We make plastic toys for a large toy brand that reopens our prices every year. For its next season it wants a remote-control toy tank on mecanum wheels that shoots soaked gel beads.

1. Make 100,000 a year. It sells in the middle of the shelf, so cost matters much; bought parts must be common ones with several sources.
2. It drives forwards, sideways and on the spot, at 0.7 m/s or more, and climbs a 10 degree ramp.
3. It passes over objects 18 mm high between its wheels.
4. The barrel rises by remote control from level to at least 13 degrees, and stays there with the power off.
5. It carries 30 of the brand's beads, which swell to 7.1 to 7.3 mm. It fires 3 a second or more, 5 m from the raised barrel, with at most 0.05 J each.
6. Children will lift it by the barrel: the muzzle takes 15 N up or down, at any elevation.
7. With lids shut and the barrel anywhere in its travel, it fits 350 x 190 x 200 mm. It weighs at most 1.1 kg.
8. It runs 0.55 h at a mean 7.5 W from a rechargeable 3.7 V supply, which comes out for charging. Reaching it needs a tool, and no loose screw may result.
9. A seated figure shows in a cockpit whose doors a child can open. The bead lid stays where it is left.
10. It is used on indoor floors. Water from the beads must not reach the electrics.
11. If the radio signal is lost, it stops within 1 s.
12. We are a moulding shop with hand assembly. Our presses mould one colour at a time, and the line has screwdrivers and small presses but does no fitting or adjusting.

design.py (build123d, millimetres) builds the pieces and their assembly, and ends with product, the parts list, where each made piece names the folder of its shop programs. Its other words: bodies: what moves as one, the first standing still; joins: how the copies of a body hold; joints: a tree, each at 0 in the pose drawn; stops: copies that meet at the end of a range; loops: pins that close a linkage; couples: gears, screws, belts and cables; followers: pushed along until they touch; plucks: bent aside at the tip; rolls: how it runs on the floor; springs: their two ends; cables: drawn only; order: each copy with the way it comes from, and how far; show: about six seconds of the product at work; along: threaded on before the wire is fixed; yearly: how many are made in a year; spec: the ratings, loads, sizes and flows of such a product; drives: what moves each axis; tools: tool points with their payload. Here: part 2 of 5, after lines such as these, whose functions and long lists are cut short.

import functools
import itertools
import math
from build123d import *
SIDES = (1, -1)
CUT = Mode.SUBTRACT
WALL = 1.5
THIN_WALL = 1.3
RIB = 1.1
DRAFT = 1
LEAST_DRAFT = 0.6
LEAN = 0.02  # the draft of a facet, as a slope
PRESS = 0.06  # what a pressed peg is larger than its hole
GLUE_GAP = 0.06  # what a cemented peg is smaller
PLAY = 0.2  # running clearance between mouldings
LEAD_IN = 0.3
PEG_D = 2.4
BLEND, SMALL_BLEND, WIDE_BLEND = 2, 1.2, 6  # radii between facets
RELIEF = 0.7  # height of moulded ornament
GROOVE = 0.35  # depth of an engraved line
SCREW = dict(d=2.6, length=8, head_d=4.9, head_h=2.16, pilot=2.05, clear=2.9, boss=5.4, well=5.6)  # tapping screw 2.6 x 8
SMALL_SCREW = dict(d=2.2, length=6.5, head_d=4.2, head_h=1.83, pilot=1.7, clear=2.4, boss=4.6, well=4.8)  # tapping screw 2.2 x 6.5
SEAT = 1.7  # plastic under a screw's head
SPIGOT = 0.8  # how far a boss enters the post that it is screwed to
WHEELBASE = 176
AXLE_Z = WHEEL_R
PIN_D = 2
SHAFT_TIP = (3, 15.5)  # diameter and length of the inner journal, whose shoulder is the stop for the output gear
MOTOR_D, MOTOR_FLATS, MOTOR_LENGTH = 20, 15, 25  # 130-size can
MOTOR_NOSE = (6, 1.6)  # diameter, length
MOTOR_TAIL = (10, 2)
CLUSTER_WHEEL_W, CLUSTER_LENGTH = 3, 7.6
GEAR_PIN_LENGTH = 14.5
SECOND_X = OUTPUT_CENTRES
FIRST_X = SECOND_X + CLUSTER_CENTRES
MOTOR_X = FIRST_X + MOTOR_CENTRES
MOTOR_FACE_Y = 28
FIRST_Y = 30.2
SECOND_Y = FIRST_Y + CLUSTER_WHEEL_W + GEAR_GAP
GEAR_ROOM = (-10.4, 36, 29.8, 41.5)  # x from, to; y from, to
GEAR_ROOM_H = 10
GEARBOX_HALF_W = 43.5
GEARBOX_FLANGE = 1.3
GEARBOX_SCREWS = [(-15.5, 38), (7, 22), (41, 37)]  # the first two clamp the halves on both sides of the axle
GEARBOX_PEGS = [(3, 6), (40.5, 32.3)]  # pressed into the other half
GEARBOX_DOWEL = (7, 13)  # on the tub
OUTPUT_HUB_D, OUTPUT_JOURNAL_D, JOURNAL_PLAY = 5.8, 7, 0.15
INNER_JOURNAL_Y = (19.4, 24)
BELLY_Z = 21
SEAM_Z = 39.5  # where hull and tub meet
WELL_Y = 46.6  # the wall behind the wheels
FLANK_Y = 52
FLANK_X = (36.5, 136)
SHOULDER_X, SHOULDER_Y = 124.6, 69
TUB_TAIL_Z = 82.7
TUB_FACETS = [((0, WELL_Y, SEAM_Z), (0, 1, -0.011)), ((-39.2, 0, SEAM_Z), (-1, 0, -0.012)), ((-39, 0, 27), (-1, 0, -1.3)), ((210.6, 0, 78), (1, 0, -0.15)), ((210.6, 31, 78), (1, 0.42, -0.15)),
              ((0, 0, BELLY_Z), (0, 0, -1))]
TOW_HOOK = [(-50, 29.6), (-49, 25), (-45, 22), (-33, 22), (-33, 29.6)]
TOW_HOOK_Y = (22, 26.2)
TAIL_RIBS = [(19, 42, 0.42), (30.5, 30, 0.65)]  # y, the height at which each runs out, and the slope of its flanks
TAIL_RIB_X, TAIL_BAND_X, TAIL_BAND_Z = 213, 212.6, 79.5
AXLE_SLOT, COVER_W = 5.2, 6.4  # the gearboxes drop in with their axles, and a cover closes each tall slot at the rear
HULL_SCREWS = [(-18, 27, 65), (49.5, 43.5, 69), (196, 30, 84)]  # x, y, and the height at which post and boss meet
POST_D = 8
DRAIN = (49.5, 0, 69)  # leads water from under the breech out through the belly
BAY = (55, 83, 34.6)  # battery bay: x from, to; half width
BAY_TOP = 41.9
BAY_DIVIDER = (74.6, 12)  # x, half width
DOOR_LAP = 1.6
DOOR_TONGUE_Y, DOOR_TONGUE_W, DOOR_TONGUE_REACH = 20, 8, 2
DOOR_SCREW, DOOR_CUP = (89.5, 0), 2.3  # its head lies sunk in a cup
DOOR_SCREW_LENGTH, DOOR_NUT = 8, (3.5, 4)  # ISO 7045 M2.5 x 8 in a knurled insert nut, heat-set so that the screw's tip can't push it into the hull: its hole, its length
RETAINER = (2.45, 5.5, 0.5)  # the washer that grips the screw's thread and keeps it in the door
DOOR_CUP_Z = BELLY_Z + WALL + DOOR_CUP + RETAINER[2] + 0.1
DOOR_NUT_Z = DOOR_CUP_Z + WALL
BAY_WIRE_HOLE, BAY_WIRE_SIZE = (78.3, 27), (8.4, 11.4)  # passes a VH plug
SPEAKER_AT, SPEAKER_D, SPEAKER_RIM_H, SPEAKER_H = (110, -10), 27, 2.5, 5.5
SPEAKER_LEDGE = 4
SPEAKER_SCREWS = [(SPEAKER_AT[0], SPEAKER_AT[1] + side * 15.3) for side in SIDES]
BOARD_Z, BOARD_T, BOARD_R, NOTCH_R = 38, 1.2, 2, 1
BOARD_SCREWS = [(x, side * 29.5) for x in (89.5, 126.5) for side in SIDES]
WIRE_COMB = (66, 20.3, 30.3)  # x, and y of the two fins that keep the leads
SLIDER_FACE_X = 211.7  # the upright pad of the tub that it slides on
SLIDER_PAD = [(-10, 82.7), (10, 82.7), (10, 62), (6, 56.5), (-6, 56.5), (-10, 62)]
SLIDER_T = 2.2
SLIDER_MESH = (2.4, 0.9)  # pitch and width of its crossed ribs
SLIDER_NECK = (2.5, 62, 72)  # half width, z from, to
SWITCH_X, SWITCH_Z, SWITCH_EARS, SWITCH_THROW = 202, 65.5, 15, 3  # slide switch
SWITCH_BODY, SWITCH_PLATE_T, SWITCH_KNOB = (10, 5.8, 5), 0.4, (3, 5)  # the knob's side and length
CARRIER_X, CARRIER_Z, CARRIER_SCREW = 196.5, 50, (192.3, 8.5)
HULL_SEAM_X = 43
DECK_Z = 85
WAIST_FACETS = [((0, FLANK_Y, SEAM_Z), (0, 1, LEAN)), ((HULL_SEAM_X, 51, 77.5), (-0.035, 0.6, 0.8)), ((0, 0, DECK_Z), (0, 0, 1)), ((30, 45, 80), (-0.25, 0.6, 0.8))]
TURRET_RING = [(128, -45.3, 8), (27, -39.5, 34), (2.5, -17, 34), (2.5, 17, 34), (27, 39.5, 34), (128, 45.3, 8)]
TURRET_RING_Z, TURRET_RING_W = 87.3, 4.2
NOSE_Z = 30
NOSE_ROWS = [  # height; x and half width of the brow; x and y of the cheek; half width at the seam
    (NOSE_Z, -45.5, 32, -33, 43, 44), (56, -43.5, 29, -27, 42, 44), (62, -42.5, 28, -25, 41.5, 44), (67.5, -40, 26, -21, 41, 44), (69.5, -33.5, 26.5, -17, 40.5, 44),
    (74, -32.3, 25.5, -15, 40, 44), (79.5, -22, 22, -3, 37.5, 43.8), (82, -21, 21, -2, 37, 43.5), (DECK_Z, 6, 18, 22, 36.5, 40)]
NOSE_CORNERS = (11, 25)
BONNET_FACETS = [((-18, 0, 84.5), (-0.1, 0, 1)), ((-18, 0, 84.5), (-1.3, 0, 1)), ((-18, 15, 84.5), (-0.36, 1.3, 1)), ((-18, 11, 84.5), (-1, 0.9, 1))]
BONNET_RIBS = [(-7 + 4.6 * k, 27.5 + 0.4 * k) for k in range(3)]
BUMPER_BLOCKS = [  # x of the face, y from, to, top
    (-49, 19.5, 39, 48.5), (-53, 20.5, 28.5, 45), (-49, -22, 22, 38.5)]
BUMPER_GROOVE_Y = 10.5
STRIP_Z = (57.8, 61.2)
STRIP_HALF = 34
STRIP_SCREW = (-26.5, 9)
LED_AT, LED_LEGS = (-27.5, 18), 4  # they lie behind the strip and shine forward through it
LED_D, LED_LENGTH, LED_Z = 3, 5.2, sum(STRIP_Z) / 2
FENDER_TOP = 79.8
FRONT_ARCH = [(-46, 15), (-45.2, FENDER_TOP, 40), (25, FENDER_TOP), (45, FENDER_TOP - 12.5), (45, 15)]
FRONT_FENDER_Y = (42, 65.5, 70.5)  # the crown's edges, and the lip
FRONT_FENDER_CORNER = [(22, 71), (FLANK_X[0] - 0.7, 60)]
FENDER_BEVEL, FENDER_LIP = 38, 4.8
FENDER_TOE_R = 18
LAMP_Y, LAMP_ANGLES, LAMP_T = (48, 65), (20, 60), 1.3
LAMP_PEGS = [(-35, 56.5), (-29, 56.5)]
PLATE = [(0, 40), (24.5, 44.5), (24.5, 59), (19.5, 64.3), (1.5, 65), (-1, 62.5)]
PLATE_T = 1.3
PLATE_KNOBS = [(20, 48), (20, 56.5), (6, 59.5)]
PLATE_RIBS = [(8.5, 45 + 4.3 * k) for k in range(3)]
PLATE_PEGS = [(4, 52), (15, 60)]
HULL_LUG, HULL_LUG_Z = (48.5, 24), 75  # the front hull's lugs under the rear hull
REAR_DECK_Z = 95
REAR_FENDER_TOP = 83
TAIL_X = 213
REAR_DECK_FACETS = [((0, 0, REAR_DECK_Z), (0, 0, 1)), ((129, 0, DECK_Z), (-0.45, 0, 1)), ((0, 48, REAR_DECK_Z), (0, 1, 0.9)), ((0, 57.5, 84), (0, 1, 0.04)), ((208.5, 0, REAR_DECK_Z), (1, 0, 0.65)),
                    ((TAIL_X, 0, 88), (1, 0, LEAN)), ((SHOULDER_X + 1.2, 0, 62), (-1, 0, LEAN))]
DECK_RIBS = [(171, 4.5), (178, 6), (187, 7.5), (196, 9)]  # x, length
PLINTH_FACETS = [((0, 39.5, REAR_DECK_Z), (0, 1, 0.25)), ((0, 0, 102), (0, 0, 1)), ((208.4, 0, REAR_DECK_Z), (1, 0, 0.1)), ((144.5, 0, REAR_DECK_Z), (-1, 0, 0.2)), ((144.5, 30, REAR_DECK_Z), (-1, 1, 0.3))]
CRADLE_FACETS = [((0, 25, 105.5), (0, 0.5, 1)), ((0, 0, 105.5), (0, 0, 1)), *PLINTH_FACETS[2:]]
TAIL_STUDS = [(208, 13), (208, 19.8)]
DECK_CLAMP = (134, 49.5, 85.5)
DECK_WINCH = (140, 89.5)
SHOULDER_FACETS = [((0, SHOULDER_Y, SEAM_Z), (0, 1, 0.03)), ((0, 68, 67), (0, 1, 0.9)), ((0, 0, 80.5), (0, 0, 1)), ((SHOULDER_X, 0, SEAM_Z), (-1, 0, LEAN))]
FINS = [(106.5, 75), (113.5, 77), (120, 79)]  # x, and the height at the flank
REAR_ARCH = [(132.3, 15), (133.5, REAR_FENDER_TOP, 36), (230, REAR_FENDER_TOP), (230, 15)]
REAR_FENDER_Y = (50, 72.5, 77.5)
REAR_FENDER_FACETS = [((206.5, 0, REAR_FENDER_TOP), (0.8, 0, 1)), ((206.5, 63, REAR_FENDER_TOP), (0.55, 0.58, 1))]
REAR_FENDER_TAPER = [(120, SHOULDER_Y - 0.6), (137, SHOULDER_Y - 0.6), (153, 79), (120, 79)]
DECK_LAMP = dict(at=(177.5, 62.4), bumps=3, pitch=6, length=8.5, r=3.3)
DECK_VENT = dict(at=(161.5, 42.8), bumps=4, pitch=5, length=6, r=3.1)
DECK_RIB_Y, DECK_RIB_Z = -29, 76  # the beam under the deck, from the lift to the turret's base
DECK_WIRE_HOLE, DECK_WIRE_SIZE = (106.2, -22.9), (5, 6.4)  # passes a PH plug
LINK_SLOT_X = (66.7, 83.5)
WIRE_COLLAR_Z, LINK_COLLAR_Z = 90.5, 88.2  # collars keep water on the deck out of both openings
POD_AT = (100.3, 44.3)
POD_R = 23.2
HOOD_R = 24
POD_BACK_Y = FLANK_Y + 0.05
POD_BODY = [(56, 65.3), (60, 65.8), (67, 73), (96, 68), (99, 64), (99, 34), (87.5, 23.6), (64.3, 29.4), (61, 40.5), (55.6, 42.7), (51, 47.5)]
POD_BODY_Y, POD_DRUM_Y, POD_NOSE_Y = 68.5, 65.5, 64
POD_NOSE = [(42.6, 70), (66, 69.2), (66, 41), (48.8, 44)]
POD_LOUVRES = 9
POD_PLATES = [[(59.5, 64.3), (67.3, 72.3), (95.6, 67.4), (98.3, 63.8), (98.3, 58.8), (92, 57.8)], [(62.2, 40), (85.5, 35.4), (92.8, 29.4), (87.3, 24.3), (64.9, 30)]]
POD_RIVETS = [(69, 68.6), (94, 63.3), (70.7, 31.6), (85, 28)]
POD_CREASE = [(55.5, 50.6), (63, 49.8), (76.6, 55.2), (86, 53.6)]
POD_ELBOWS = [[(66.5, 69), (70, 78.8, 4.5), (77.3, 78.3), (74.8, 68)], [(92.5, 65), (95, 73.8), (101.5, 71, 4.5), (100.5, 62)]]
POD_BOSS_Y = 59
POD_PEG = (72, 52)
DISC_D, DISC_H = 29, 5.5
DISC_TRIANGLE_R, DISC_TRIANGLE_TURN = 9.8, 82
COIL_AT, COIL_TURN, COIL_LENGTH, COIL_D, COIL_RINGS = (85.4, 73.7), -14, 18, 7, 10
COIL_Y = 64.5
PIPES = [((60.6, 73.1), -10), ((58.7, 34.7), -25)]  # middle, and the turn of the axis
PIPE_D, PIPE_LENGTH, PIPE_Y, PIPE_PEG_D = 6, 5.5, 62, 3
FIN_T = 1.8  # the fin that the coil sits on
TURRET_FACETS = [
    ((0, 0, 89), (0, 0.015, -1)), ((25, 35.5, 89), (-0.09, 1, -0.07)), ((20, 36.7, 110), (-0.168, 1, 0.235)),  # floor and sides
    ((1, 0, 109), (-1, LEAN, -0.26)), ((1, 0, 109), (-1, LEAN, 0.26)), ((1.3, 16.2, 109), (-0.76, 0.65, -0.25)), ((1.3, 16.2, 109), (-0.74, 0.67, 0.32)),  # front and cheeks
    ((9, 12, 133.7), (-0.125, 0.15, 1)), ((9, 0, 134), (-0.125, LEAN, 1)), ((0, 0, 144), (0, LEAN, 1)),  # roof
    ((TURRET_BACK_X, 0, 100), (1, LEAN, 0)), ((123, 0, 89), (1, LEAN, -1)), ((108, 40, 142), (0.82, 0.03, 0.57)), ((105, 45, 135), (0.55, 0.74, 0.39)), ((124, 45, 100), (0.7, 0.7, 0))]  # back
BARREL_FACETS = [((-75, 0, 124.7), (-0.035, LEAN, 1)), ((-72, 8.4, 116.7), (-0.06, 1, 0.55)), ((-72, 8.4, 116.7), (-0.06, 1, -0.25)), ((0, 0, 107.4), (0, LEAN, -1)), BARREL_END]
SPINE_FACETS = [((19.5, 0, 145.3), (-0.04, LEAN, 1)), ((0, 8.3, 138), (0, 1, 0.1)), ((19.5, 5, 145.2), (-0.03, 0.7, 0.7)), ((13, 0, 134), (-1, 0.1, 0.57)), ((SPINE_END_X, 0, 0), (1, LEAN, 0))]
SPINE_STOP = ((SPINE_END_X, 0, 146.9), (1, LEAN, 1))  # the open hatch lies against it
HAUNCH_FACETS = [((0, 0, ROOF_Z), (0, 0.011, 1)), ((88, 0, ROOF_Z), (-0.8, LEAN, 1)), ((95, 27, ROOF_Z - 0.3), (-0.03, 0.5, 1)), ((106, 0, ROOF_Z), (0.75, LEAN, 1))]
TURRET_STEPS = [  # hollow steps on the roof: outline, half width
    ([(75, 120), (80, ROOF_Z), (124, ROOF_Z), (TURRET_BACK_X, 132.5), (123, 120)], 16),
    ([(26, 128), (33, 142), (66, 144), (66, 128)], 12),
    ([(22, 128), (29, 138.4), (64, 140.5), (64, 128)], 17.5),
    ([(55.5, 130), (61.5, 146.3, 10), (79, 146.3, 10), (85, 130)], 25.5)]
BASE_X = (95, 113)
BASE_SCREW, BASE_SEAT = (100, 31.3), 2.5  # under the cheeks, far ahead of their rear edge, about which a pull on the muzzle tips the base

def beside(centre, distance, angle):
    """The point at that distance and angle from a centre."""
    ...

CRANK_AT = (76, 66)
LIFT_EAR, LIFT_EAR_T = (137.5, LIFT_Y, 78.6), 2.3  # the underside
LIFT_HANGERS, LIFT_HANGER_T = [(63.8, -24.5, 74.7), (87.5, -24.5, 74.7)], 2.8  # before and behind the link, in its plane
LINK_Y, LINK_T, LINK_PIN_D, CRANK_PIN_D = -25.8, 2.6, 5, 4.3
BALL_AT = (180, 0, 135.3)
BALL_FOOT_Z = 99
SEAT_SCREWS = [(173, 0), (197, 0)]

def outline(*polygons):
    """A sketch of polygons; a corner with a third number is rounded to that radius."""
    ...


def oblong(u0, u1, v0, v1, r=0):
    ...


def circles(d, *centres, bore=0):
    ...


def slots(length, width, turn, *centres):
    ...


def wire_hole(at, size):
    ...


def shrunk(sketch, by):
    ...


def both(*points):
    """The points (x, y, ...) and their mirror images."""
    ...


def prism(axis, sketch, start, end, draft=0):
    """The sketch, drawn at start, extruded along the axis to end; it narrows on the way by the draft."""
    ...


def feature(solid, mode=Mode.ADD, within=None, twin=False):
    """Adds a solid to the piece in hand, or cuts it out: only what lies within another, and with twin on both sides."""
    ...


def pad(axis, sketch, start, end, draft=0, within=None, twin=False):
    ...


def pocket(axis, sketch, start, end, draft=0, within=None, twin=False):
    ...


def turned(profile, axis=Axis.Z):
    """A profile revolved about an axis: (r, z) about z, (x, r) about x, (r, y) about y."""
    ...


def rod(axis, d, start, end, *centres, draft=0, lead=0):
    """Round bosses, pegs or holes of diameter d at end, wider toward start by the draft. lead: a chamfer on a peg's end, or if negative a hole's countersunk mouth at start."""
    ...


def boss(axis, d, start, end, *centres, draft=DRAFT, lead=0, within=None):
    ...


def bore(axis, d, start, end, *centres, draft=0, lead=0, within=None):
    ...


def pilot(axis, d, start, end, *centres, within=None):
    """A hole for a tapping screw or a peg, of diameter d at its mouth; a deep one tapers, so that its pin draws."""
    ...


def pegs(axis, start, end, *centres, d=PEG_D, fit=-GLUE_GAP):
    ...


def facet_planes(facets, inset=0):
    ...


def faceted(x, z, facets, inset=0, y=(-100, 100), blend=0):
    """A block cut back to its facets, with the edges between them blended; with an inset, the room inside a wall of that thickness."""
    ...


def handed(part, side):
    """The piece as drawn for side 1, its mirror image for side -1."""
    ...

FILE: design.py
def make_gearbox_half():
    """Lid and base are one moulding: every axis lies in the parting plane, z = 0."""
    x0, x1, y0, y1 = GEAR_ROOM
    cradle = (MOTOR_X - MOTOR_D / 2 - 0.1, MOTOR_X + MOTOR_D / 2 + 0.1)
    roof, top = MOTOR_FLATS / 2 + 0.05, GEAR_ROOM_H + THIN_WALL
    with BuildPart() as half:
        pad("z", oblong(x0 - THIN_WALL - 0.2, cradle[1] + THIN_WALL + 0.3, -GEARBOX_HALF_W - 0.2, GEARBOX_HALF_W + 0.2, 1), 0, GEARBOX_FLANGE)
        ear_x, ear_y = GEARBOX_SCREWS[0]
        pad("z", slots(15.2, 7.6, 0, *both((ear_x + 3.8, ear_y))), 0, GEARBOX_FLANGE)
        pocket("z", oblong(-20, -3.6, -24, 24, 2) + oblong(11, 19, -23, 23, 2), 0, GEARBOX_FLANGE)
        pad("z", oblong(x0 - THIN_WALL, x1 + THIN_WALL, y0 - THIN_WALL - 0.2, GEARBOX_HALF_W, 1), 0, top, DRAFT, twin=True)
        pad("z", oblong(cradle[0] - THIN_WALL, cradle[1] + THIN_WALL, -y0, y0), 0, roof + THIN_WALL, DRAFT)
        pad("z", oblong(-4.5, SECOND_X + 2.5, MOTOR_FACE_Y - 1.4, y0), 0, 3.6, DRAFT, twin=True)  # pin stop
        pad("z", oblong(-3.2, 3.2, INNER_JOURNAL_Y[0] - THIN_WALL, MOTOR_FACE_Y), 0, 3.1, DRAFT, twin=True)  # inner journal
        pocket("z", oblong(x0, x1, y0, y1), 0, GEAR_ROOM_H, LEAST_DRAFT, twin=True)
        pocket("z", oblong(*cradle, MOTOR_FACE_Y - MOTOR_LENGTH - 0.15, MOTOR_FACE_Y + 0.15), 0, roof, LEAST_DRAFT, twin=True)
        pocket("z", oblong(*cradle, -1.3, 1.3), 0, roof, LEAST_DRAFT)
        spacers = outline([(SECOND_X - 1.8, y0 - 1), (SECOND_X + 1.8, y0 - 1), (SECOND_X + 1.8, SECOND_Y - 0.1), (SECOND_X - 1.8, SECOND_Y - 0.1)],
                          [(FIRST_X - 1.8, FIRST_Y + CLUSTER_LENGTH + 0.1), (FIRST_X + 1.8, FIRST_Y + CLUSTER_LENGTH + 0.1), (FIRST_X + 1.8, y1 + 0.5), (FIRST_X - 1.8, y1 + 0.5)])
        pad("z", spacers, GEAR_ROOM_H, 0, LEAST_DRAFT, twin=True)
        tail = MOTOR_FACE_Y - MOTOR_LENGTH
        bore("y", MOTOR_TAIL[0] + 0.1, -tail - 0.5, tail + 0.5, (MOTOR_X, 0))
        for side in SIDES:
            bore("y", MOTOR_NOSE[0] + 0.1, side * MOTOR_FACE_Y, side * (y0 + 0.2), (MOTOR_X, 0))
            bore("y", PIN_D + 0.02, side * (MOTOR_FACE_Y - 0.1), side * (MOTOR_FACE_Y + GEAR_PIN_LENGTH + 0.1), (FIRST_X, 0), (SECOND_X, 0))
            bore("y", SHAFT_TIP[0] + JOURNAL_PLAY, *(side * y for y in INNER_JOURNAL_Y))
            bore("y", SHAFT_TIP[0] + 0.6, side * INNER_JOURNAL_Y[1], side * (y0 + 0.2))
            bore("y", OUTPUT_JOURNAL_D + JOURNAL_PLAY, side * (y1 - 0.2), side * (GEARBOX_HALF_W + 1))
        pocket("z", oblong(MOTOR_X - 6, MOTOR_X + 6, tail + 0.4, tail + 4.5, 1), roof - 1, top, twin=True)  # the motors' tabs stand in these
        bore("z", SCREW["clear"], 0, GEARBOX_FLANGE, *both(*GEARBOX_SCREWS))
        pegs("z", 0, -GEARBOX_FLANGE, *GEARBOX_PEGS, fit=PRESS)
        bore("z", PEG_D, 0, GEARBOX_FLANGE, *((x, -y) for x, y in GEARBOX_PEGS), *both(GEARBOX_DOWEL))
    return half.part


# ---------------------------------------------------------------- tub


def axle_frames():
    """The front gearbox as drawn, the rear one turned end for end."""
    return [Pos(0, 0, AXLE_Z), Pos(WHEELBASE, 0, AXLE_Z) * Rot(0, 0, 180)]


def under_gearboxes(*spots):
    """Where those places on both sides of both gearboxes lie in the tub."""
    return [tuple((frame * Pos(*spot)).position)[:2] for frame in axle_frames() for spot in both(*spots)]


def tub_body(inset=0.0):
    above = bool(inset)
    floor = TUB_FACETS[-1]
    flank = [((0, FLANK_Y, SEAM_Z), (0, 1, -LEAN)), ((FLANK_X[0], 0, SEAM_Z), (-1, 0, -LEAN)), ((FLANK_X[1], 0, SEAM_Z), (1, 0, -LEAN)), floor]
    shoulder = [((0, SHOULDER_Y, SEAM_Z), (0, 1, -LEAN)), ((SHOULDER_X, 0, SEAM_Z), (-1, 0, -LEAN)), *flank[2:]]
    slider_pad = [((SLIDER_FACE_X, 0, TUB_TAIL_Z), (1, 0, -0.01)), ((0, 9, TUB_TAIL_Z), (0, 1, -LEAN)), ((0, 0, 54), (0, 0, -1))]
    with BuildPart() as body:
        add(faceted((-60, 230), (0, TUB_TAIL_Z + above), TUB_FACETS, inset, blend=BLEND))
        add(faceted((0, 230), (0, SEAM_Z + above), flank, inset))
        add(faceted((0, 230), (0, SEAM_Z + above), shoulder, inset))
        add(faceted((195, 230), (0, TUB_TAIL_Z + above), slider_pad, inset))
    return body.part


def bay_door_outline(gap=0.0):
    x0, x1, half = BAY
    with BuildSketch() as door:
        add(oblong(x0 - DOOR_LAP - gap, x1 + DOOR_LAP + gap, -half - DOOR_LAP - gap, half + DOOR_LAP + gap, 2 + gap))
        add(slots(14 + 2 * gap, 8 + 2 * gap, 0, (DOOR_SCREW[0] - 3, DOOR_SCREW[1])))
    return door.sketch


def slider_notch():
    neck, floor = SLIDER_NECK[0], SLIDER_NECK[1] - SWITCH_THROW
    return outline([(-neck - PLAY, floor), (neck + PLAY, floor), (neck + 0.45, TUB_TAIL_Z + 1), (-neck - 0.45, TUB_TAIL_Z + 1)])


def cover_outline(top, gap=0.0):
    """Measured from the seam, above the rear axle."""
    foot = COVER_W / 2 - gap
    return outline([(-foot, 0), (foot, 0), (foot + 0.011 * top, top), (-foot - 0.011 * top, top)])


def axle_slots():
    r = AXLE_SLOT / 2
    with BuildSketch() as notches:
        for x in (0, WHEELBASE):
            add(circles(AXLE_SLOT, (x, AXLE_Z)))
            add(outline([(x - r, AXLE_Z), (x + r, AXLE_Z), (x + r + 0.1, SEAM_Z), (x - r - 0.1, SEAM_Z)]))
        add(Pos(WHEELBASE, SEAM_Z) * cover_outline(TUB_TAIL_Z - SEAM_Z))
    return [prism("y", notches.sketch, side * (WELL_Y - 2), side * (WELL_Y + 1)) for side in SIDES]


def hexagon(across_flats):
    with BuildSketch() as sketch:
        RegularPolygon(across_flats / 2, 6, major_radius=False)
    return sketch.sketch


def make_tub():
    floor = BELLY_Z + WALL
    x0, x1, half = BAY
    with BuildPart() as tub:
        add(tub_body())
        (wall_x, _, wall_z), (_, _, rake) = TUB_FACETS[3]
        for y, z, flank in TAIL_RIBS:  # tapering ribs on the rear wall, and the band along its top
            tip = wall_x + rake * (wall_z - z) - 0.1
            with Locations(*((0, side * y, 0) for side in SIDES)):
                add(faceted((199, 220), (z, TUB_TAIL_Z), [((tip, 0, z), (1, flank, (tip - TAIL_RIB_X) / (TUB_TAIL_Z - z)))], y=(-6, 6)))
        band = [((TAIL_BAND_X, 0, TUB_TAIL_Z), (1, 0, -0.1)), ((TAIL_BAND_X, 31, TUB_TAIL_Z), (1, 0.65, -0.1))]
        feature(faceted((204, 220), (TAIL_BAND_Z, TUB_TAIL_Z), band, y=(SLIDER_PAD[1][0] + 0.5, 41)), twin=True)
        pad("z", oblong(-55, -30, *TOW_HOOK_Y), TOW_HOOK[0][1], BELLY_Z, DRAFT, within=prism("y", outline(TOW_HOOK), -40, 40), twin=True)
        pad("z", oblong(POD_AT[0] + 12, SHOULDER_X + 1, SHOULDER_Y - 2.2, SHOULDER_Y - 0.05), SEAM_Z, BELLY_Z, 1.3, twin=True)
        pocket("y", circles(2 * HOOD_R, POD_AT), FLANK_Y + 1, SHOULDER_Y + 1, twin=True)
        add(tub_body(WALL), mode=CUT)
        pocket("y", outline([(-60, SEAM_Z), (FLANK_X[1] + 0.2, SEAM_Z), (FLANK_X[1] + 1.5, 90), (-60, 90)]), -80, 80)  # only the tail stands high

        # Battery bay, open to the belly, with a rebate for its door
        pad("z", shrunk(bay_door_outline(PLAY), -THIN_WALL), floor - 0.1, floor + THIN_WALL)
        pad("z", oblong(x0 - DOOR_LAP - PLAY, x1 + DOOR_LAP + PLAY, -half - DOOR_LAP - PLAY, half + DOOR_LAP + PLAY, 2.5), floor, BAY_TOP + WALL, DRAFT)
        nut_top = DOOR_NUT_Z + DOOR_NUT[1]
        boss("z", POST_D + 2 * THIN_WALL, floor, DOOR_NUT_Z, DOOR_SCREW)
        boss("z", 2 * DOOR_NUT[0], DOOR_NUT_Z, nut_top, DOOR_SCREW)
        pocket("z", bay_door_outline(PLAY), BELLY_Z, floor)
        pocket("z", oblong(x0, x1, -half, half, 1), floor, BAY_TOP, DRAFT)
        pad("z", oblong(BAY_DIVIDER[0], BAY_DIVIDER[0] + 1.5, -BAY_DIVIDER[1], BAY_DIVIDER[1]), BAY_TOP, floor + 3, LEAST_DRAFT)
        bore("z", POST_D + 0.1, floor, DOOR_CUP_Z, DOOR_SCREW, draft=DRAFT)
        bore("z", SCREW["clear"], DOOR_CUP_Z, nut_top, DOOR_SCREW)
        bore("z", DOOR_NUT[0] - PRESS, nut_top, DOOR_NUT_Z, DOOR_SCREW, lead=LEAD_IN)
        tongue = (DOOR_TONGUE_Y - DOOR_TONGUE_W / 2 - PLAY, DOOR_TONGUE_Y + DOOR_TONGUE_W / 2 + PLAY)
        pocket("z", oblong(x0 - 5, x0 + 1, *tongue), floor, floor + 2.6, twin=True)
        pocket("z", wire_hole(BAY_WIRE_HOLE, BAY_WIRE_SIZE), BAY_TOP - 1, BAY_TOP + WALL)

        # Posts for the hull and the drain; bosses and dowels for gearboxes, board and switch
        for x, y, z in (*both(*HULL_SCREWS), DRAIN):
            boss("z", POST_D, floor, z + SPIGOT, (x, y), draft=LEAST_DRAFT)
            bore("z", SCREW["well"], BELLY_Z, z - SEAT, (x, y), draft=LEAST_DRAFT)
            bore("z", SCREW["boss"] + PLAY, z + SPIGOT, z, (x, y), lead=LEAD_IN)
            bore("z", SCREW["clear"], z, z - SEAT, (x, y))
        for screw, top, spots in ((SCREW, AXLE_Z - GEARBOX_FLANGE, under_gearboxes(*GEARBOX_SCREWS)), (SMALL_SCREW, BOARD_Z, BOARD_SCREWS), (SMALL_SCREW, CARRIER_Z, both(CARRIER_SCREW))):
            boss("z", screw["boss"], floor, top, *spots)
            pilot("z", screw["pilot"], top, max(floor, top - 16), *spots)
        boss("z", PEG_D + 0.6, floor, AXLE_Z - GEARBOX_FLANGE, *under_gearboxes(GEARBOX_DOWEL))
        pegs("z", AXLE_Z - GEARBOX_FLANGE, AXLE_Z + 1, *under_gearboxes(GEARBOX_DOWEL), fit=-0.1)

        # Speaker seat with its grille, and the fins that guide the leads
        ledge = floor + SPEAKER_LEDGE
        rim = ledge + SPEAKER_RIM_H
        boss("z", SPEAKER_D + 2.6, floor, rim - 0.5, SPEAKER_AT)
        boss("z", SMALL_SCREW["boss"], floor, rim, *SPEAKER_SCREWS)
        bore("z", SPEAKER_D + PLAY, rim, ledge, SPEAKER_AT)
        bore("z", SPEAKER_D - 2, ledge, floor, SPEAKER_AT, draft=DRAFT)
        pilot("z", SMALL_SCREW["pilot"], rim, floor - 0.2, *SPEAKER_SCREWS)
        bore("z", 1.6, BELLY_Z, floor, SPEAKER_AT, *(beside(SPEAKER_AT, r, 360 * k / n) for r, n in ((4.5, 6), (9, 12)) for k in range(n)))
        for y in WIRE_COMB[1:]:
            pad("z", oblong(WIRE_COMB[0] - 3, WIRE_COMB[0] + 3, y - 0.6, y + 0.6), BAY_TOP + WALL, BAY_TOP + WALL + 6, DRAFT, twin=True)

        # Slots for the axles and the slider
        add(axle_slots(), mode=CUT)
        pocket("x", slider_notch(), 207, 215)
    return tub.part


def make_battery_door():
    floor, edge = BELLY_Z + WALL, BAY[0] - DOOR_LAP
    tongue = outline([(edge - DOOR_TONGUE_REACH, floor), (edge + 3, floor), (edge + 3, floor + 1.4), (edge - 1, floor + 1.4), (edge - DOOR_TONGUE_REACH, floor + 1)])
    with BuildPart() as door:
        pad("z", bay_door_outline(), floor, BELLY_Z)
        pad("y", tongue, DOOR_TONGUE_Y - DOOR_TONGUE_W / 2, DOOR_TONGUE_Y + DOOR_TONGUE_W / 2, twin=True)
        boss("z", POST_D - 0.3, floor, DOOR_CUP_Z, DOOR_SCREW, lead=LEAD_IN)
        bore("z", RETAINER[1] + 0.1, DOOR_CUP_Z, floor + DOOR_CUP, DOOR_SCREW)
        bore("z", SCREW["well"] - 0.3, BELLY_Z, BELLY_Z + DOOR_CUP, DOOR_SCREW, draft=DRAFT)
        bore("z", SCREW["clear"], BELLY_Z, floor + DOOR_CUP, DOOR_SCREW)
        pocket("z", slots(20, 1.4, 90, *((BAY[1] - 3 - 3 * k, 0) for k in range(3))), BELLY_Z, BELLY_Z + 0.4)
    return door.part


def make_axle_cover():
    """y = 0 is the tub's outside, z = 0 the seam. Its flange lies inside the wall, its lip outside."""
    top, half = TUB_TAIL_Z - SEAM_Z, COVER_W / 2 + 2
    with BuildPart() as cover:
        pad("y", cover_outline(top, 0.1), 0, -WALL - 0.1)
        pad("y", oblong(-half, half, 0, top - 5), -WALL - 0.1, -WALL - 0.1 - RIB)
        pad("y", cover_outline(top, 0.1) & oblong(-half, half, top - 3.5, top), 0, 0.1)
        pad("y", oblong(-half, half, top - 3.5, top), 0.1, 0.1 + RIB)
    return cover.part


def make_rear_slider():
    """The pad, with its framed mesh, lies outside the tub; inside, a socket sits on the switch's knob."""
    neck, low, high = SLIDER_NECK
    back, inside = SLIDER_FACE_X + 0.1, SLIDER_FACE_X - WALL - 0.4
    face, knob_z, (side, length) = back + SLIDER_T, SWITCH_Z + SWITCH_THROW / 2, SWITCH_KNOB
    field, (pitch, width) = shrunk(outline(SLIDER_PAD), 3.8), SLIDER_MESH
    with BuildSketch() as mesh:
        with Locations(Pos(0, knob_z) * Rot(0, 0, 45)):
            with GridLocations(pitch, pitch, 12, 12):
                Rectangle(pitch - width, pitch - width)
        add(field, mode=Mode.INTERSECT)
    with BuildPart() as slider:
        pad("x", outline(SLIDER_PAD), back, face, 15)
        pad("x", shrunk(outline(SLIDER_PAD), 2.6), face, face + 0.9)
        pocket("x", field, face + 0.9, face + 0.4)
        pocket("x", Sketch([gap for gap in mesh.faces() if gap.area > 0.5]), face + 0.4, face)
        pad("x", oblong(-neck, neck, low, high), back, inside)
        pad("x", oblong(-5, 5, low, high), inside, inside - THIN_WALL)
        pad("x", oblong(-2.7, 2.7, knob_z - 2.7, knob_z + 2.7, 0.6), inside - THIN_WALL, SWITCH_X + length - 2.8, DRAFT)
        grip = (side - PRESS) / 2
        pocket("x", oblong(-grip, grip, knob_z - grip, knob_z + grip), SWITCH_X, SWITCH_X + length)
        pocket("x", oblong(-0.9, 0.9, knob_z - 0.9, knob_z + 0.9), SWITCH_X + length, back, DRAFT)
    return slider.part


def switch_ears():
    return [(0, SWITCH_Z + way * SWITCH_EARS / 2) for way in SIDES]


def make_switch_carrier():
    """A gusseted angle that holds the switch behind the slider."""
    (x, y), front, top = CARRIER_SCREW, CARRIER_X - WALL, SWITCH_Z + SWITCH_EARS / 2 + 3
    foot, toe, slot = CARRIER_Z + SEAT, CARRIER_SCREW[0] - 2.7, SMALL_SCREW["clear"] / 2
    with BuildPart() as carrier:
        pad("x", oblong(-5.5, 5.5, CARRIER_Z, top, 1), CARRIER_X, front)
        pad("x", oblong(-y - 3.4, y + 3.4, CARRIER_Z, foot + 0.05), CARRIER_X, toe, LEAST_DRAFT)
        pad("x", oblong(4.1, 5.4, foot - 0.5, top), front, toe, LEAST_DRAFT, within=prism("y", outline([(front, CARRIER_Z), (front, top - 4), (toe + 1, foot + 1), (toe + 1, CARRIER_Z)]), -10, 10), twin=True)
        boss("x", SMALL_SCREW["boss"], CARRIER_X, SWITCH_X - SWITCH_PLATE_T, *switch_ears())
        pilot("x", SMALL_SCREW["pilot"], SWITCH_X - SWITCH_PLATE_T, front, *switch_ears())
        pocket("x", oblong(-2.4, 2.4, SWITCH_Z - 4.3, SWITCH_Z + 4.3, 0.5), CARRIER_X, front)
        pocket("z", outline([(toe - 1, y - slot - 0.1), (x, y - slot), (x, y + slot), (toe - 1, y + slot + 0.1)]) + circles(2 * slot, (x, y)), CARRIER_Z - 1, foot + 1, twin=True)
    return carrier.part


# ---------------------------------------------------------------- hull


def waist(x, inset=0.0):
    return faceted(x, (SEAM_Z - bool(inset), 100), WAIST_FACETS, inset, blend=WIDE_BLEND)


def turret_ring():
    with BuildPart() as ring:
        pad("z", outline(TURRET_RING), DECK_Z - 0.6, TURRET_RING_Z, 28)
        pocket("z", shrunk(outline(TURRET_RING), TURRET_RING_W), DECK_Z - 1, TURRET_RING_Z)
    return ring.part


@functools.cache
def nose(inset=0.0):
    """The terraced nose, lofted through its rows."""
    with BuildPart() as body:
        for z, brow, brow_half, cheek, cheek_half, half in NOSE_ROWS:
            right = [(brow + inset, brow_half - inset / 3, NOSE_CORNERS[0]), (cheek + inset / 3, cheek_half - inset, NOSE_CORNERS[1]), (HULL_SEAM_X + (inset > 0), half - inset)]
            with BuildSketch(Plane.XY.offset(z - inset)):
                add(outline(right + [(p[0], -p[1], *p[2:]) for p in reversed(right)]))
        loft(ruled=True)
    return body.part

def fender(arch, y, inset=0.0, inner_bevel=0):
    """The crown over a wheel, bevelled down to its lip."""
    section = shrunk(outline(arch), inset)
    slip = inset * math.tan(math.radians(FENDER_BEVEL / 2))
    with BuildPart() as body:
        pad("y", section, y[0] + slip, y[1] - slip)
        pad("y", section, y[1] - slip, y[2] + 2 * inset, FENDER_BEVEL)
        if inner_bevel:
            pad("y", section, y[0] + slip, y[0] - inner_bevel, 45)
    return body.part


def front_fenders(inset=0.0):
    with BuildPart() as pair:
        feature(fender(FRONT_ARCH, FRONT_FENDER_Y, inset, 9), twin=True)
    return pair.part


def under_toes():
    """What rounds off the front fenders' lower corners."""
    y = FRONT_FENDER_Y[2]
    toe = outline([(y - FENDER_TOE_R - 1, NOSE_Z - 1), (y - FENDER_TOE_R - 1, NOSE_Z), (y + 0.5, NOSE_Z + 0.3, FENDER_TOE_R), (y + 1, 55), (y + 3, 55), (y + 3, NOSE_Z - 1)])
    with BuildPart() as room:
        pad("x", toe, -60, -30, twin=True)
    return room.part


def bumper(inset=0.0):
    with BuildPart() as blocks:
        for x, y0, y1, top in BUMPER_BLOCKS:
            middle, half = (y0 + y1) / 2, (y1 - y0) / 2
            facets = [((x, 0, NOSE_Z), (-1, 0, 0.03)), ((0, half, NOSE_Z), (0, 1, 0.03)), ((x + 2.5, 0, top), (-0.45, 0, 1)), ((x + 2.5, 0, top), (-1, 0, 0.7)), ((x, half - 1.6, NOSE_Z), (-1, 1, 0.04))]
            with Locations(*{(0, side * middle, 0) for side in SIDES}):
                add(faceted((-60, -38 + inset), (NOSE_Z - bool(inset), 60), facets, inset, blend=SMALL_BLEND))
    return blocks.part


def bonnet(inset=0.0):
    return faceted((-25, 7), (80 - inset, 90), BONNET_FACETS, inset, y=(-28, 28), blend=SMALL_BLEND)


def hull_bosses(screws, skin):
    """Bosses that hang from the roof and enter the tub's posts."""
    for x, y, z in screws:
        boss("z", SCREW["boss"], 110, z, *both((x, y)), lead=LEAD_IN, within=skin)


def make_front_hull():
    well_end = FLANK_X[0]
    lip_y, (corner_a, corner_b) = FRONT_FENDER_Y[2], FRONT_FENDER_CORNER
    with BuildPart() as hull:
        add(front_fenders())
        pocket("z", outline([corner_a, corner_b, (well_end - 0.7, FLANK_Y - 1), (well_end + 0.5, FLANK_Y - 2), (well_end + 0.5, 20), (60, 20), (60, 80), (corner_a[0], 80)]), 0, 100, twin=True)
        split(bisect_by=Plane.XY.offset(NOSE_Z), keep=Keep.TOP)
        add([nose(), waist((20, HULL_SEAM_X)), bumper(), bonnet()])
        feature(turret_ring(), within=prism("z", oblong(-50, HULL_SEAM_X, -60, 60), 0, 100))
        pad("z", slots(8.5, 2, 62, *both(*BONNET_RIBS)), 78, 90, within=nose(-RELIEF))
        pocket("z", oblong(-50, -48.2, BUMPER_GROOVE_Y - 0.5, BUMPER_GROOVE_Y + 0.5), 40, NOSE_Z + 5.2, twin=True)

        # The room inside, the wheel wells and their walls
        add([nose(WALL), waist((20 + WALL, HULL_SEAM_X + 1), WALL), bumper(WALL)], mode=CUT)
        pocket("z", oblong(-60, well_end, -80, 80), NOSE_Z - 1, 90, LEAST_DRAFT, within=front_fenders(WALL))
        pocket("y", shrunk(outline(FRONT_ARCH), FENDER_LIP), FLANK_Y + 0.5, lip_y + 1, twin=True)
        pocket("z", oblong(-30, HULL_SEAM_X + 1, -60, 60), 0, SEAM_Z)
        add(under_toes(), mode=CUT)
        well = outline([(-47, WELL_Y - 1.8), (well_end + 1.9, WELL_Y - 1.8), (well_end + 1.9, FLANK_Y - 0.8), (well_end - 0.4, FLANK_Y - 0.8), (well_end - 0.4, WELL_Y + 0.4), (-47, WELL_Y + 0.4)])
        pad("z", well, DECK_Z, SEAM_Z, LEAST_DRAFT, within=front_fenders(WALL / 2) + waist((20 + WALL / 2, HULL_SEAM_X), WALL / 2), twin=True)

        # Slot for the light strip, holes for the trim, bosses and the lugs under the rear hull
        pocket("z", oblong(-50, -28, -STRIP_HALF, STRIP_HALF), *STRIP_Z)
        bore("z", PEG_D, 50, 90, *both(*LAMP_PEGS, *PLATE_PEGS))
        hull_bosses(HULL_SCREWS[:1], nose(WALL / 2))
        pilot("z", SCREW["pilot"], HULL_SCREWS[0][2], 90, *both(HULL_SCREWS[0]), within=nose(WALL))
        boss("z", SMALL_SCREW["boss"], 80, STRIP_Z[1] - 0.1, *both(STRIP_SCREW), within=nose(WALL / 2))
        pilot("z", SMALL_SCREW["pilot"], STRIP_Z[1] - 0.1, 74, *both(STRIP_SCREW), within=nose(WALL))
        x, y = HULL_LUG
        seam, low = HULL_SEAM_X, HULL_LUG_Z - SEAT
        lug = outline([(seam - 1.8, DECK_Z), (seam - 0.1, DECK_Z), (seam - 0.1, DECK_Z - 1), (seam, DECK_Z - WALL - 0.1), (seam + 0.2, HULL_LUG_Z), (x + 4, HULL_LUG_Z), (x + 4, low), (seam - 1.5, low)])
        pad("z", oblong(seam - 5, x + 5, y - 5, y + 5), DECK_Z - 1, low, DRAFT, within=prism("y", lug, -40, 40), twin=True)
        bore("z", SCREW["clear"], HULL_LUG_Z, HULL_LUG_Z - SEAT, *both(HULL_LUG))
    return hull.part


def led_cradles():
    """For 3 mm LEDs; open underneath."""
    (x, y), r = LED_AT, (LED_D + GLUE_GAP) / 2
    with BuildPart() as room:
        pad("x", circles(2 * r, (y, LED_Z)) + oblong(y - r, y + r, STRIP_Z[0], LED_Z), x - 1, x - LED_LENGTH - 0.2, twin=True)
    return room.part


def make_light_strip():
    """A light guide: its edge fills the slot in the nose, and the two LEDs lie in cradles in its back, each facing a flat entry."""
    low, high = STRIP_Z[0] + 0.1, STRIP_Z[1] - 0.1
    half, (x, y) = STRIP_HALF - 0.1, LED_AT
    back, entry, r = x - 1, x - LED_LENGTH - 0.2, (LED_D + GLUE_GAP) / 2
    _, brow, brow_half, cheek, cheek_half, _ = NOSE_ROWS[2]
    front = [(brow - 0.9, brow_half + 0.3, NOSE_CORNERS[0]), (cheek - 0.3, cheek_half + 0.9), (0, cheek_half)]
    with BuildSketch() as plan:
        add(outline(front + [(p[0], -p[1], *p[2:]) for p in reversed(front)]))
        add(oblong(-50, back, -half, half), mode=Mode.INTERSECT)
        add(circles(7, *both(STRIP_SCREW)))
    with BuildPart() as strip:
        pad("z", plan.sketch, low, high, DRAFT)
        bore("z", SMALL_SCREW["clear"], low, high, *both(STRIP_SCREW))
        pad("z", oblong(entry - RIB, back - 0.1, y - r - RIB, y + r + RIB), high, high + RIB, twin=True)
        add(led_cradles(), mode=CUT)
        bore("z", SMALL_SCREW["well"], low, high - SEAT, *both(STRIP_SCREW))
    return strip.part


def fender_curve():
    """Centre and radius of the front fender's round."""
    return outline(FRONT_ARCH).edges().filter_by(GeomType.CIRCLE)[0].arc_center, FRONT_ARCH[1][2]


def make_fender_lamp():
    """Lies on the fender's curve; y = 0 is its middle."""
    centre, r = fender_curve()
    half = (LAMP_Y[1] - LAMP_Y[0]) / 2

    def arc(section, start, end):
        with BuildPart() as bent:
            revolve(Pos(centre.X, 0, centre.Y) * Rot(0, start, 0) * outline([(-r - h, y) for h, y in section]), Axis((centre.X, 0, centre.Y), (0, 1, 0)), end - start)
        return bent.part

    with BuildPart() as lamp:
        add(arc([(0, -half), (0.5, -half), (LAMP_T, 1 - half), (LAMP_T, half - 1), (0.5, half), (0, half)], *LAMP_ANGLES))
        for side in SIDES:
            add(arc([(LAMP_T - 0.35, side * 4.2), (LAMP_T + 0.1, side * 3.7), (LAMP_T + 0.1, side * 4.7)], LAMP_ANGLES[0] - 1, LAMP_ANGLES[1] + 1), mode=CUT)
        for angle in (31, 37):
            x, z = beside((centre.X, centre.Y), r + LAMP_T - 0.7, 180 - angle)
            feature(rod("y", 3, -3.3, 3.3, (x, z), lead=0.5), within=arc([(0.2, -half), (5, -half), (5, half), (0.2, half)], *LAMP_ANGLES))
        for x, _ in LAMP_PEGS:
            z = centre.Y + math.sqrt(r ** 2 - (x - centre.X) ** 2)
            feature(rod("z", PEG_D - GLUE_GAP, z + 3, z - 4.3, (x, 0), lead=LEAD_IN), within=prism("y", circles(2 * r + 1, (centre.X, centre.Y)), -half, half))
    return lamp.part


@functools.cache
def fender_plate():
    top = FENDER_TOP + PLATE_T
    with BuildPart() as plate:
        pad("z", outline(PLATE), FENDER_TOP, top, 20)
        pad("z", slots(7, 1.8, 10, *PLATE_RIBS), top, top + RELIEF)
        boss("z", 5, top, top + 1.6, *PLATE_KNOBS, draft=8)
        boss("z", 2.2, top + 1.6, top + 2.2, *PLATE_KNOBS, draft=20)
        pegs("z", FENDER_TOP, FENDER_TOP - 2.6, *PLATE_PEGS)
    return plate.part


def make_right_fender_plate():
    return fender_plate()


def make_left_fender_plate():
    return handed(fender_plate(), -1)


def rear_fender(inset=0.0):
    with BuildPart() as body:
        add(fender(REAR_ARCH, REAR_FENDER_Y, inset))
        for plane in facet_planes(REAR_FENDER_FACETS, inset):
            split(bisect_by=plane, keep=Keep.BOTTOM)
        split(bisect_by=Plane.YZ.offset(TAIL_X + 3 + inset), keep=Keep.BOTTOM)
        mirror(about=Plane.XZ)
    return body.part


def ball_cradle(grown):
    """The cockpit's outside, grown by a gap or a wall, down to its flat foot."""
    with BuildPart() as cradle:
        with Locations(BALL_AT):
            add(ball_body(grown))
        split(bisect_by=Plane.XY.offset(BALL_FOOT_Z - (grown > 1) * WALL), keep=Keep.TOP)
    return cradle.part


@functools.cache
def rear_body(inset=0.0):
    below = bool(inset)
    with BuildPart() as body:
        add(waist((HULL_SEAM_X - below, 139 - inset), inset))
        add(faceted((115, 230), (62 - below, 110), REAR_DECK_FACETS, inset, blend=BLEND))
        add(faceted((110, 230), (SEAM_Z - below, 110), SHOULDER_FACETS + [((140, 0, 67), (1, 0, 0.1))], inset, blend=BLEND))
        add(faceted((130, 230), (88, 110), PLINTH_FACETS, inset, blend=SMALL_BLEND))
        add(faceted((130, 230), (88, 110), CRADLE_FACETS, inset, y=(-35, 35), blend=SMALL_BLEND))
        add(ball_cradle(0.3 + inset), mode=CUT)
    return body.part


def under_hoods():
    x, z = POD_AT
    arch = circles(2 * HOOD_R, POD_AT) + outline([(x, SEAM_Z - 1), (x + HOOD_R + 0.1, SEAM_Z - 1), (x + HOOD_R, z), (x, z)])
    with BuildPart() as room:
        pad("z", oblong(x + 2.5, 140, FLANK_Y - 0.35, 90), SEAM_Z - 1, 80, LEAST_DRAFT, within=prism("y", arch, -80, 80), twin=True)
    return room.part


def trim_pegs(trim, at=None):
    """Where the two pegs of a row of bumps stand."""
    x, y = at or trim["at"]
    return [(x + way * trim["pitch"] * (trim["bumps"] - 1) / 2, y) for way in SIDES]


def make_rear_hull():
    skin, room = rear_body(WALL / 2), rear_body(WALL)
    lip_z = REAR_FENDER_TOP - FENDER_LIP
    with BuildPart() as hull:
        add(rear_fender())
        pocket("z", outline(REAR_FENDER_TAPER), 0, 100, twin=True)
        split(bisect_by=Plane.XY.offset(SEAM_Z), keep=Keep.TOP)
        add(rear_body())
        feature(turret_ring(), within=prism("z", oblong(HULL_SEAM_X, 140, -60, 60), 0, 100))

        # Ribs on the deck's slopes, studs on the tail, pipe clamps and the winch in front of the cockpit
        for x, length in DECK_RIBS:
            pad("z", slots(length + 3, 2, 50, (x, 49.5 + length * 0.38)), 80, 100, within=faceted((115, 230), (62, 110), REAR_DECK_FACETS, -RELIEF), twin=True)
        with Locations(*((x, y, REAR_DECK_Z) for x, y in both(*TAIL_STUDS))):
            add(turned([(0, -7), (3.3, -7), (3.1, 3.6, 3), (0, 3.6)]))
        x, y, z = DECK_CLAMP
        with Locations(*((x, side * y, z - 4) for side in SIDES)):
            pad("z", slots(15, 6, 0, (0, 0)), 0, 7.3, 12)
            pad("z", oblong(-3, 3, -6, 6.5, 1.5), -2, 9, 10)
        with Locations((DECK_WINCH[0], 0, DECK_WINCH[1] - 1)):
            add(turned([(0, -7), (4, -7), (5, -3), (4.2, -2.5), (4.2, 2.5), (5, 3), (4, 7), (0, 7)], Axis.Y))

        # The hood over each pod, with its three fins
        x, z = POD_AT
        hood = outline([(x + 3, SEAM_Z), (x + 3.5, z + HOOD_R + 1.6), (x + 18, z + HOOD_R - 1, 22), (SHOULDER_X + 1.2, z + 11), (SHOULDER_X + 1.2, SEAM_Z)])
        with BuildPart(mode=Mode.PRIVATE) as canopy:
            pad("z", oblong(x, SHOULDER_X + 2, FLANK_Y - WALL, SHOULDER_Y - 0.9), SEAM_Z, 80, DRAFT, within=prism("y", hood, 0, 80))
            for fin_x, top in FINS:
                pad("z", oblong(fin_x - 1.4, fin_x + 1.4, FLANK_Y - 2, SHOULDER_Y - 1.6), z, 85, DRAFT, within=prism("x", outline([(45, 0), (45, top), (53, top), (70, top - 11 - (fin_x - FINS[0][0])), (70, 0)]), 90, 130))
        feature(canopy.part, twin=True)
        add(under_hoods(), mode=CUT)

        # The room inside, and the wheel wells
        add([room, rear_fender(WALL)], mode=CUT)
        pocket("y", shrunk(outline(REAR_ARCH), FENDER_LIP), -90, 90)
        pocket("z", oblong(190, 240, -58, 58), 0, REAR_FENDER_TOP - 0.2)
        pocket("z", oblong(FLANK_X[1] + 0.3, 200, -REAR_FENDER_Y[0] - 1, REAR_FENDER_Y[0] + 1), 0, lip_z, within=prism("y", shrunk(outline(REAR_ARCH), WALL + 0.1), -90, 90))
        pad("z", oblong(FLANK_X[1] - 2.2, FLANK_X[1] + 0.3, WELL_Y + 0.5, SHOULDER_Y - 0.55), 90, SEAM_Z, LEAST_DRAFT, within=skin + faceted((110, 150), (SEAM_Z, 110), SHOULDER_FACETS, 0.2), twin=True)

        # Bosses for tub, front hull, lift and pods, and the beams that carry the turret
        hull_bosses(HULL_SCREWS[1:], skin)
        hanging = [(HULL_LUG_Z, both(HULL_LUG)), (LIFT_EAR[2] + LIFT_EAR_T, [LIFT_EAR[:2]]), (LIFT_HANGERS[0][2] + LIFT_HANGER_T, LIFT_HANGERS)]
        for z, spots in hanging:
            boss("z", SCREW["boss"], 105, z, *spots, within=skin)
        pad("z", oblong(HULL_LUG[0] - 2, 135, DECK_RIB_Y - 0.7, DECK_RIB_Y + 0.7), DECK_Z + 3, DECK_RIB_Z, LEAST_DRAFT, within=skin)
        for x, y, *_ in ((HULL_LUG[0], -HULL_LUG[1]), *LIFT_HANGERS, *both(BASE_SCREW, (BASE_X[1] - 1, DECK_RIB_Y))):
            pad("z", oblong(x - 0.65, x + 0.65, *sorted((y, math.copysign(FLANK_Y, y)))), DECK_Z, DECK_RIB_Z + 1.8, LEAST_DRAFT, within=skin)
        pad("z", oblong(CRANK_AT[0] - 18, CRANK_AT[0] + 18, DECK_RIB_Y, LINK_Y + 9, 3), DECK_Z - 1, DECK_Z - BASE_SEAT, DRAFT)  # doubles the deck round the link's slot
        boss("z", POST_D, DECK_Z - 1, DECK_RIB_Z - 0.3, *both(BASE_SCREW))
        bore("z", SCREW["well"], DECK_RIB_Z - 0.3, DECK_Z - BASE_SEAT, *both(BASE_SCREW), draft=DRAFT)
        for z, spots in hanging + [(z, both((x, y))) for x, y, z in HULL_SCREWS[1:]]:
            pilot("z", SCREW["pilot"], z, z + 20, *spots, within=room)
        pad("y", outline([(POD_AT[0] - 3, SEAM_Z), (POD_AT[0] + 3, SEAM_Z), (POD_AT[0] + 2.85, POD_AT[1] + 3, 2.5), (POD_AT[0] - 2.85, POD_AT[1] + 3, 2.5)]), FLANK_Y - 1, POD_BOSS_Y + 1,
            within=faceted((0, 200), (0, 100), [((0, POD_BOSS_Y, SEAM_Z), (0, 1, 0.01))]), twin=True)
        pad("z", oblong(WHEELBASE - 0.7, WHEELBASE + 0.7, WELL_Y - 3, 60), REAR_DECK_Z, TUB_TAIL_Z + 0.15, LEAST_DRAFT, within=skin, twin=True)  # keeps the axle cover down

        # Water that drips from the breech: collars keep it off the board, and a spout leads it into the tub's drain
        link_slot, wire_way = oblong(*LINK_SLOT_X, LINK_Y - 0.4, LINK_Y + LINK_T + 0.4, 1), wire_hole(DECK_WIRE_HOLE, DECK_WIRE_SIZE)
        for opening, top in ((link_slot, LINK_COLLAR_Z), (wire_way, WIRE_COLLAR_Z)):
            pad("z", shrunk(opening, -THIN_WALL), DECK_Z, top, LEAST_DRAFT)
            pocket("z", shrunk(opening, -0.1), DECK_Z - 3, top, LEAST_DRAFT)
        boss("z", SCREW["boss"], DECK_Z - 1, DRAIN[2], DRAIN, lead=LEAD_IN)
        bore("z", SCREW["clear"], DECK_Z, DRAIN[2], DRAIN, draft=0.75, lead=LEAD_IN)

        # Holes for pods, turret base, cockpit and trim
        for side in SIDES:
            pilot("y", SCREW["pilot"], side * POD_BOSS_Y, side * (FLANK_Y - 3), POD_AT)
            bore("y", PEG_D + 0.7, side * FLANK_Y, side * (FLANK_Y - 3), POD_PEG)
        bore("z", SCREW["clear"], DECK_Z - 3, DECK_Z + 1, *both(BASE_SCREW))
        bore("z", SCREW["clear"], BALL_FOOT_Z - 3, BALL_FOOT_Z + 1, *SEAT_SCREWS)
        bore("z", PEG_D, lip_z, REAR_DECK_Z + 1, *both(*trim_pegs(DECK_LAMP), *trim_pegs(DECK_VENT)))
    return hull.part


def bump_row(trim):
    """A row of rounded bumps on a thin base, with two pegs under it."""
    r, half, reach = trim["r"], trim["length"] / 2, trim["pitch"] * (trim["bumps"] - 1) / 2
    with BuildPart() as row:
        with GridLocations(trim["pitch"], 1, trim["bumps"], 1):
            add(turned([(0, -half), (r, -half, 1.6), (r, half, 1.6), (0, half)], Axis.Y))
        split(bisect_by=Plane.XY, keep=Keep.TOP)
        pad("z", oblong(-reach - r - 0.2, reach + r + 0.2, -half - 0.2, half + 0.2, 1.5), 0, 0.9)
        pegs("z", 0, -2.6, *trim_pegs(trim, (0, 0)))
    return row.part


def make_deck_lamp():
    return bump_row(DECK_LAMP)


def make_deck_vent():
    return bump_row(DECK_VENT)


# ---------------------------------------------------------------- side pods


def pod_fitting_place(at, turn, y, side=1):
    """A fitting lies along its own x; its z points out from the pod."""
    return Pos(at[0], side * y, at[1]) * Rot(0, -turn, 0) * Rot(-side * 90, 0, 0)


def pod_body(inset=0.0):
    back = POD_BACK_Y - bool(inset)
    with BuildPart() as body:
        pad("y", shrunk(outline(POD_BODY), inset), back, POD_BODY_Y - inset, DRAFT)
        pad("y", shrunk(outline(POD_NOSE), inset), back, POD_NOSE_Y - inset, DRAFT)
        r, r2 = POD_R - inset, POD_R - 4.5 - inset
        with Locations((POD_AT[0], 0, POD_AT[1])):
            add(turned([(0, back), (r, back), (r - 0.25, POD_DRUM_Y - 2.5 - inset), (r - 2, POD_DRUM_Y - inset), (r2, POD_DRUM_Y - inset), (r2 - 1.5, POD_BODY_Y - 0.3 - inset), (0, POD_BODY_Y - 0.3 - inset)], Axis.Y))
        for elbow in POD_ELBOWS:
            pad("y", shrunk(outline(elbow), inset), back, COIL_Y + 1 - inset, DRAFT)
            if not inset:
                pad("y", shrunk(outline(elbow), 0.3), COIL_Y + 1, COIL_Y + 2.6, 40)
    return body.part


@functools.cache
def pod():
    with BuildPart() as shell:
        add(pod_body())
        pad("y", outline(*POD_PLATES), POD_BODY_Y - 0.5, POD_BODY_Y + 1.4, 25)
        boss("y", 3.2, POD_BODY_Y, POD_BODY_Y + 2.1, *POD_RIVETS, draft=10, lead=0.4)
        for spot in POD_RIVETS:
            pocket("y", oblong(spot[0] - 0.9, spot[0] + 0.9, spot[1] - 0.3, spot[1] + 0.3), POD_BODY_Y + 2.1, POD_BODY_Y + 1.8)
        pocket("y", outline(POD_CREASE + [(x, z - 0.9) for x, z in reversed(POD_CREASE)]), POD_BODY_Y, POD_BODY_Y - GROOVE)
        pocket("y", outline([(50, 71), (50.8, 71), (52.6, 57), (51.8, 57)]), POD_NOSE_Y, POD_NOSE_Y - GROOVE)
        (top_x, top_z), (foot_x, foot_z) = POD_NOSE[0], POD_NOSE[-1]
        louvres = [(top_x + (foot_x - top_x) * share + 0.3, top_z + (foot_z - top_z) * share) for share in ((k + 1.5) / (POD_LOUVRES + 2) for k in range(POD_LOUVRES))]
        boss("y", 1.5, POD_BACK_Y, POD_NOSE_Y - 2, *louvres, lead=0.3)
        pocket("y", circles(DISC_D + 0.4, POD_AT), POD_BODY_Y + 3, POD_BODY_Y)
        pad("y", circles(DISC_D - 2 * (THIN_WALL + GLUE_GAP), POD_AT, bore=DISC_D - 4 * THIN_WALL), POD_BODY_Y - 0.5, POD_BODY_Y + 2.6)
        fin = Pos(*COIL_AT) * Rot(0, 0, COIL_TURN) * oblong(-COIL_LENGTH / 2 - 2, COIL_LENGTH / 2 + 2, -FIN_T / 2, FIN_T / 2)
        pad("y", shrunk(fin, -0.12), POD_BACK_Y, COIL_Y - 2.6, LEAST_DRAFT)
        pad("y", fin, COIL_Y - 2.6, COIL_Y)
        for at, turn in PIPES:
            with Locations(pod_fitting_place(at, turn, PIPE_Y)):
                boss("x", PIPE_D - 1.8, PIPE_LENGTH / 2 + 4.8, PIPE_LENGTH / 2, draft=0)
                pegs("x", PIPE_LENGTH / 2, PIPE_LENGTH / 2 - 3, (0, 0), d=PIPE_PEG_D)
        add(pod_body(THIN_WALL), mode=CUT)
        boss("y", POST_D, POD_BODY_Y - 1, POD_BOSS_Y, POD_AT)
        bore("y", SCREW["well"], POD_BODY_Y, POD_BOSS_Y + SEAT, POD_AT, draft=DRAFT)
        bore("y", SCREW["clear"], POD_BOSS_Y, POD_BODY_Y, POD_AT)
        boss("y", PEG_D + 0.5, POD_BODY_Y - 1, FLANK_Y - 2.5, POD_PEG, lead=LEAD_IN)
    return shell.part


def make_right_pod():
    return pod()


def make_left_pod():
    return handed(pod(), -1)


def cap_shell(d, h, bevel):
    """A shallow cup, open at z = 0."""
    r = d / 2
    return turned([(r - THIN_WALL, 0), (r, 0), (r - 0.1, h - bevel * 0.6), (r - bevel, h), (0, h), (0, h - WALL), (r - bevel - 0.6, h - WALL), (r - THIN_WALL, min(h - bevel * 0.6 - 0.9, 2.9))])


def make_pod_disc():
    with BuildPart() as disc:
        add(cap_shell(DISC_D, DISC_H, 1.8))
        with BuildSketch(Plane.XY.offset(DISC_H)):
            RegularPolygon(DISC_TRIANGLE_R, 3, rotation=DISC_TRIANGLE_TURN)
            RegularPolygon(DISC_TRIANGLE_R - 2.2, 3, rotation=DISC_TRIANGLE_TURN, mode=CUT)
        extrude(amount=-0.5, mode=CUT)
    return disc.part


def make_coil():
    pitch, r = COIL_LENGTH / COIL_RINGS, COIL_D / 2
    ridges = [(pitch * (k + share) - COIL_LENGTH / 2, r - depth) for k in range(COIL_RINGS) for share, depth in ((0, 0.7), (0.3, 0), (0.7, 0))]
    with BuildPart() as coil:
        add(turned([(-COIL_LENGTH / 2, 0), *ridges, (COIL_LENGTH / 2, r - 0.7), (COIL_LENGTH / 2, 0)], Axis.X))
        pocket("z", oblong(-COIL_LENGTH, COIL_LENGTH, -(FIN_T + GLUE_GAP) / 2, (FIN_T + GLUE_GAP) / 2), 0, -r)
        split(bisect_by=Plane.XY.offset(-2.3), keep=Keep.TOP)
    return coil.part


def make_pipe_end():
    half, r = PIPE_LENGTH / 2, PIPE_D / 2
    with BuildPart() as pipe:
        add(turned([(-half, 0), (-half, r - 0.8), (0.7 - half, r - 0.1), (half, r), (half, 0)], Axis.X))
        bore("x", PIPE_PEG_D, half, half - 3.5, lead=LEAD_IN)
    return pipe.part


# ---------------------------------------------------------------- turret


@functools.cache
def turret_block(inset=0.0):
    return faceted((-10, 140), (80, 160), TURRET_FACETS, inset, y=(-(inset > 0), 60), blend=BLEND)


def barrel_shroud(inset=0.0):
    return faceted((-90, 12), (100, 135), BARREL_FACETS, inset, y=(-(inset > 0), 30), blend=SMALL_BLEND)


@functools.cache
def turret_body(inset=0.0):
    """The right half of the turret with barrel, spine and steps; with an inset, the room inside it."""
    seam = -(inset > 0)
    with BuildPart() as body:
        add(turret_block(inset))
        add(barrel_shroud(inset))
        feature(faceted((0, 110), (128, 160), SPINE_FACETS[:-1], inset, y=(seam, 30), blend=SMALL_BLEND), within=faceted((0, 110), (120, 170), [SPINE_FACETS[-1], SPINE_STOP], inset, y=(-30, 30)))
        add(faceted((80, 114), (134, 160), HAUNCH_FACETS + [TURRET_FACETS[12]], inset, y=(seam, 38)))
        for corners, half in TURRET_STEPS:
            pad("y", shrunk(outline(corners), inset), seam, half - inset, LEAST_DRAFT)
    return body.part
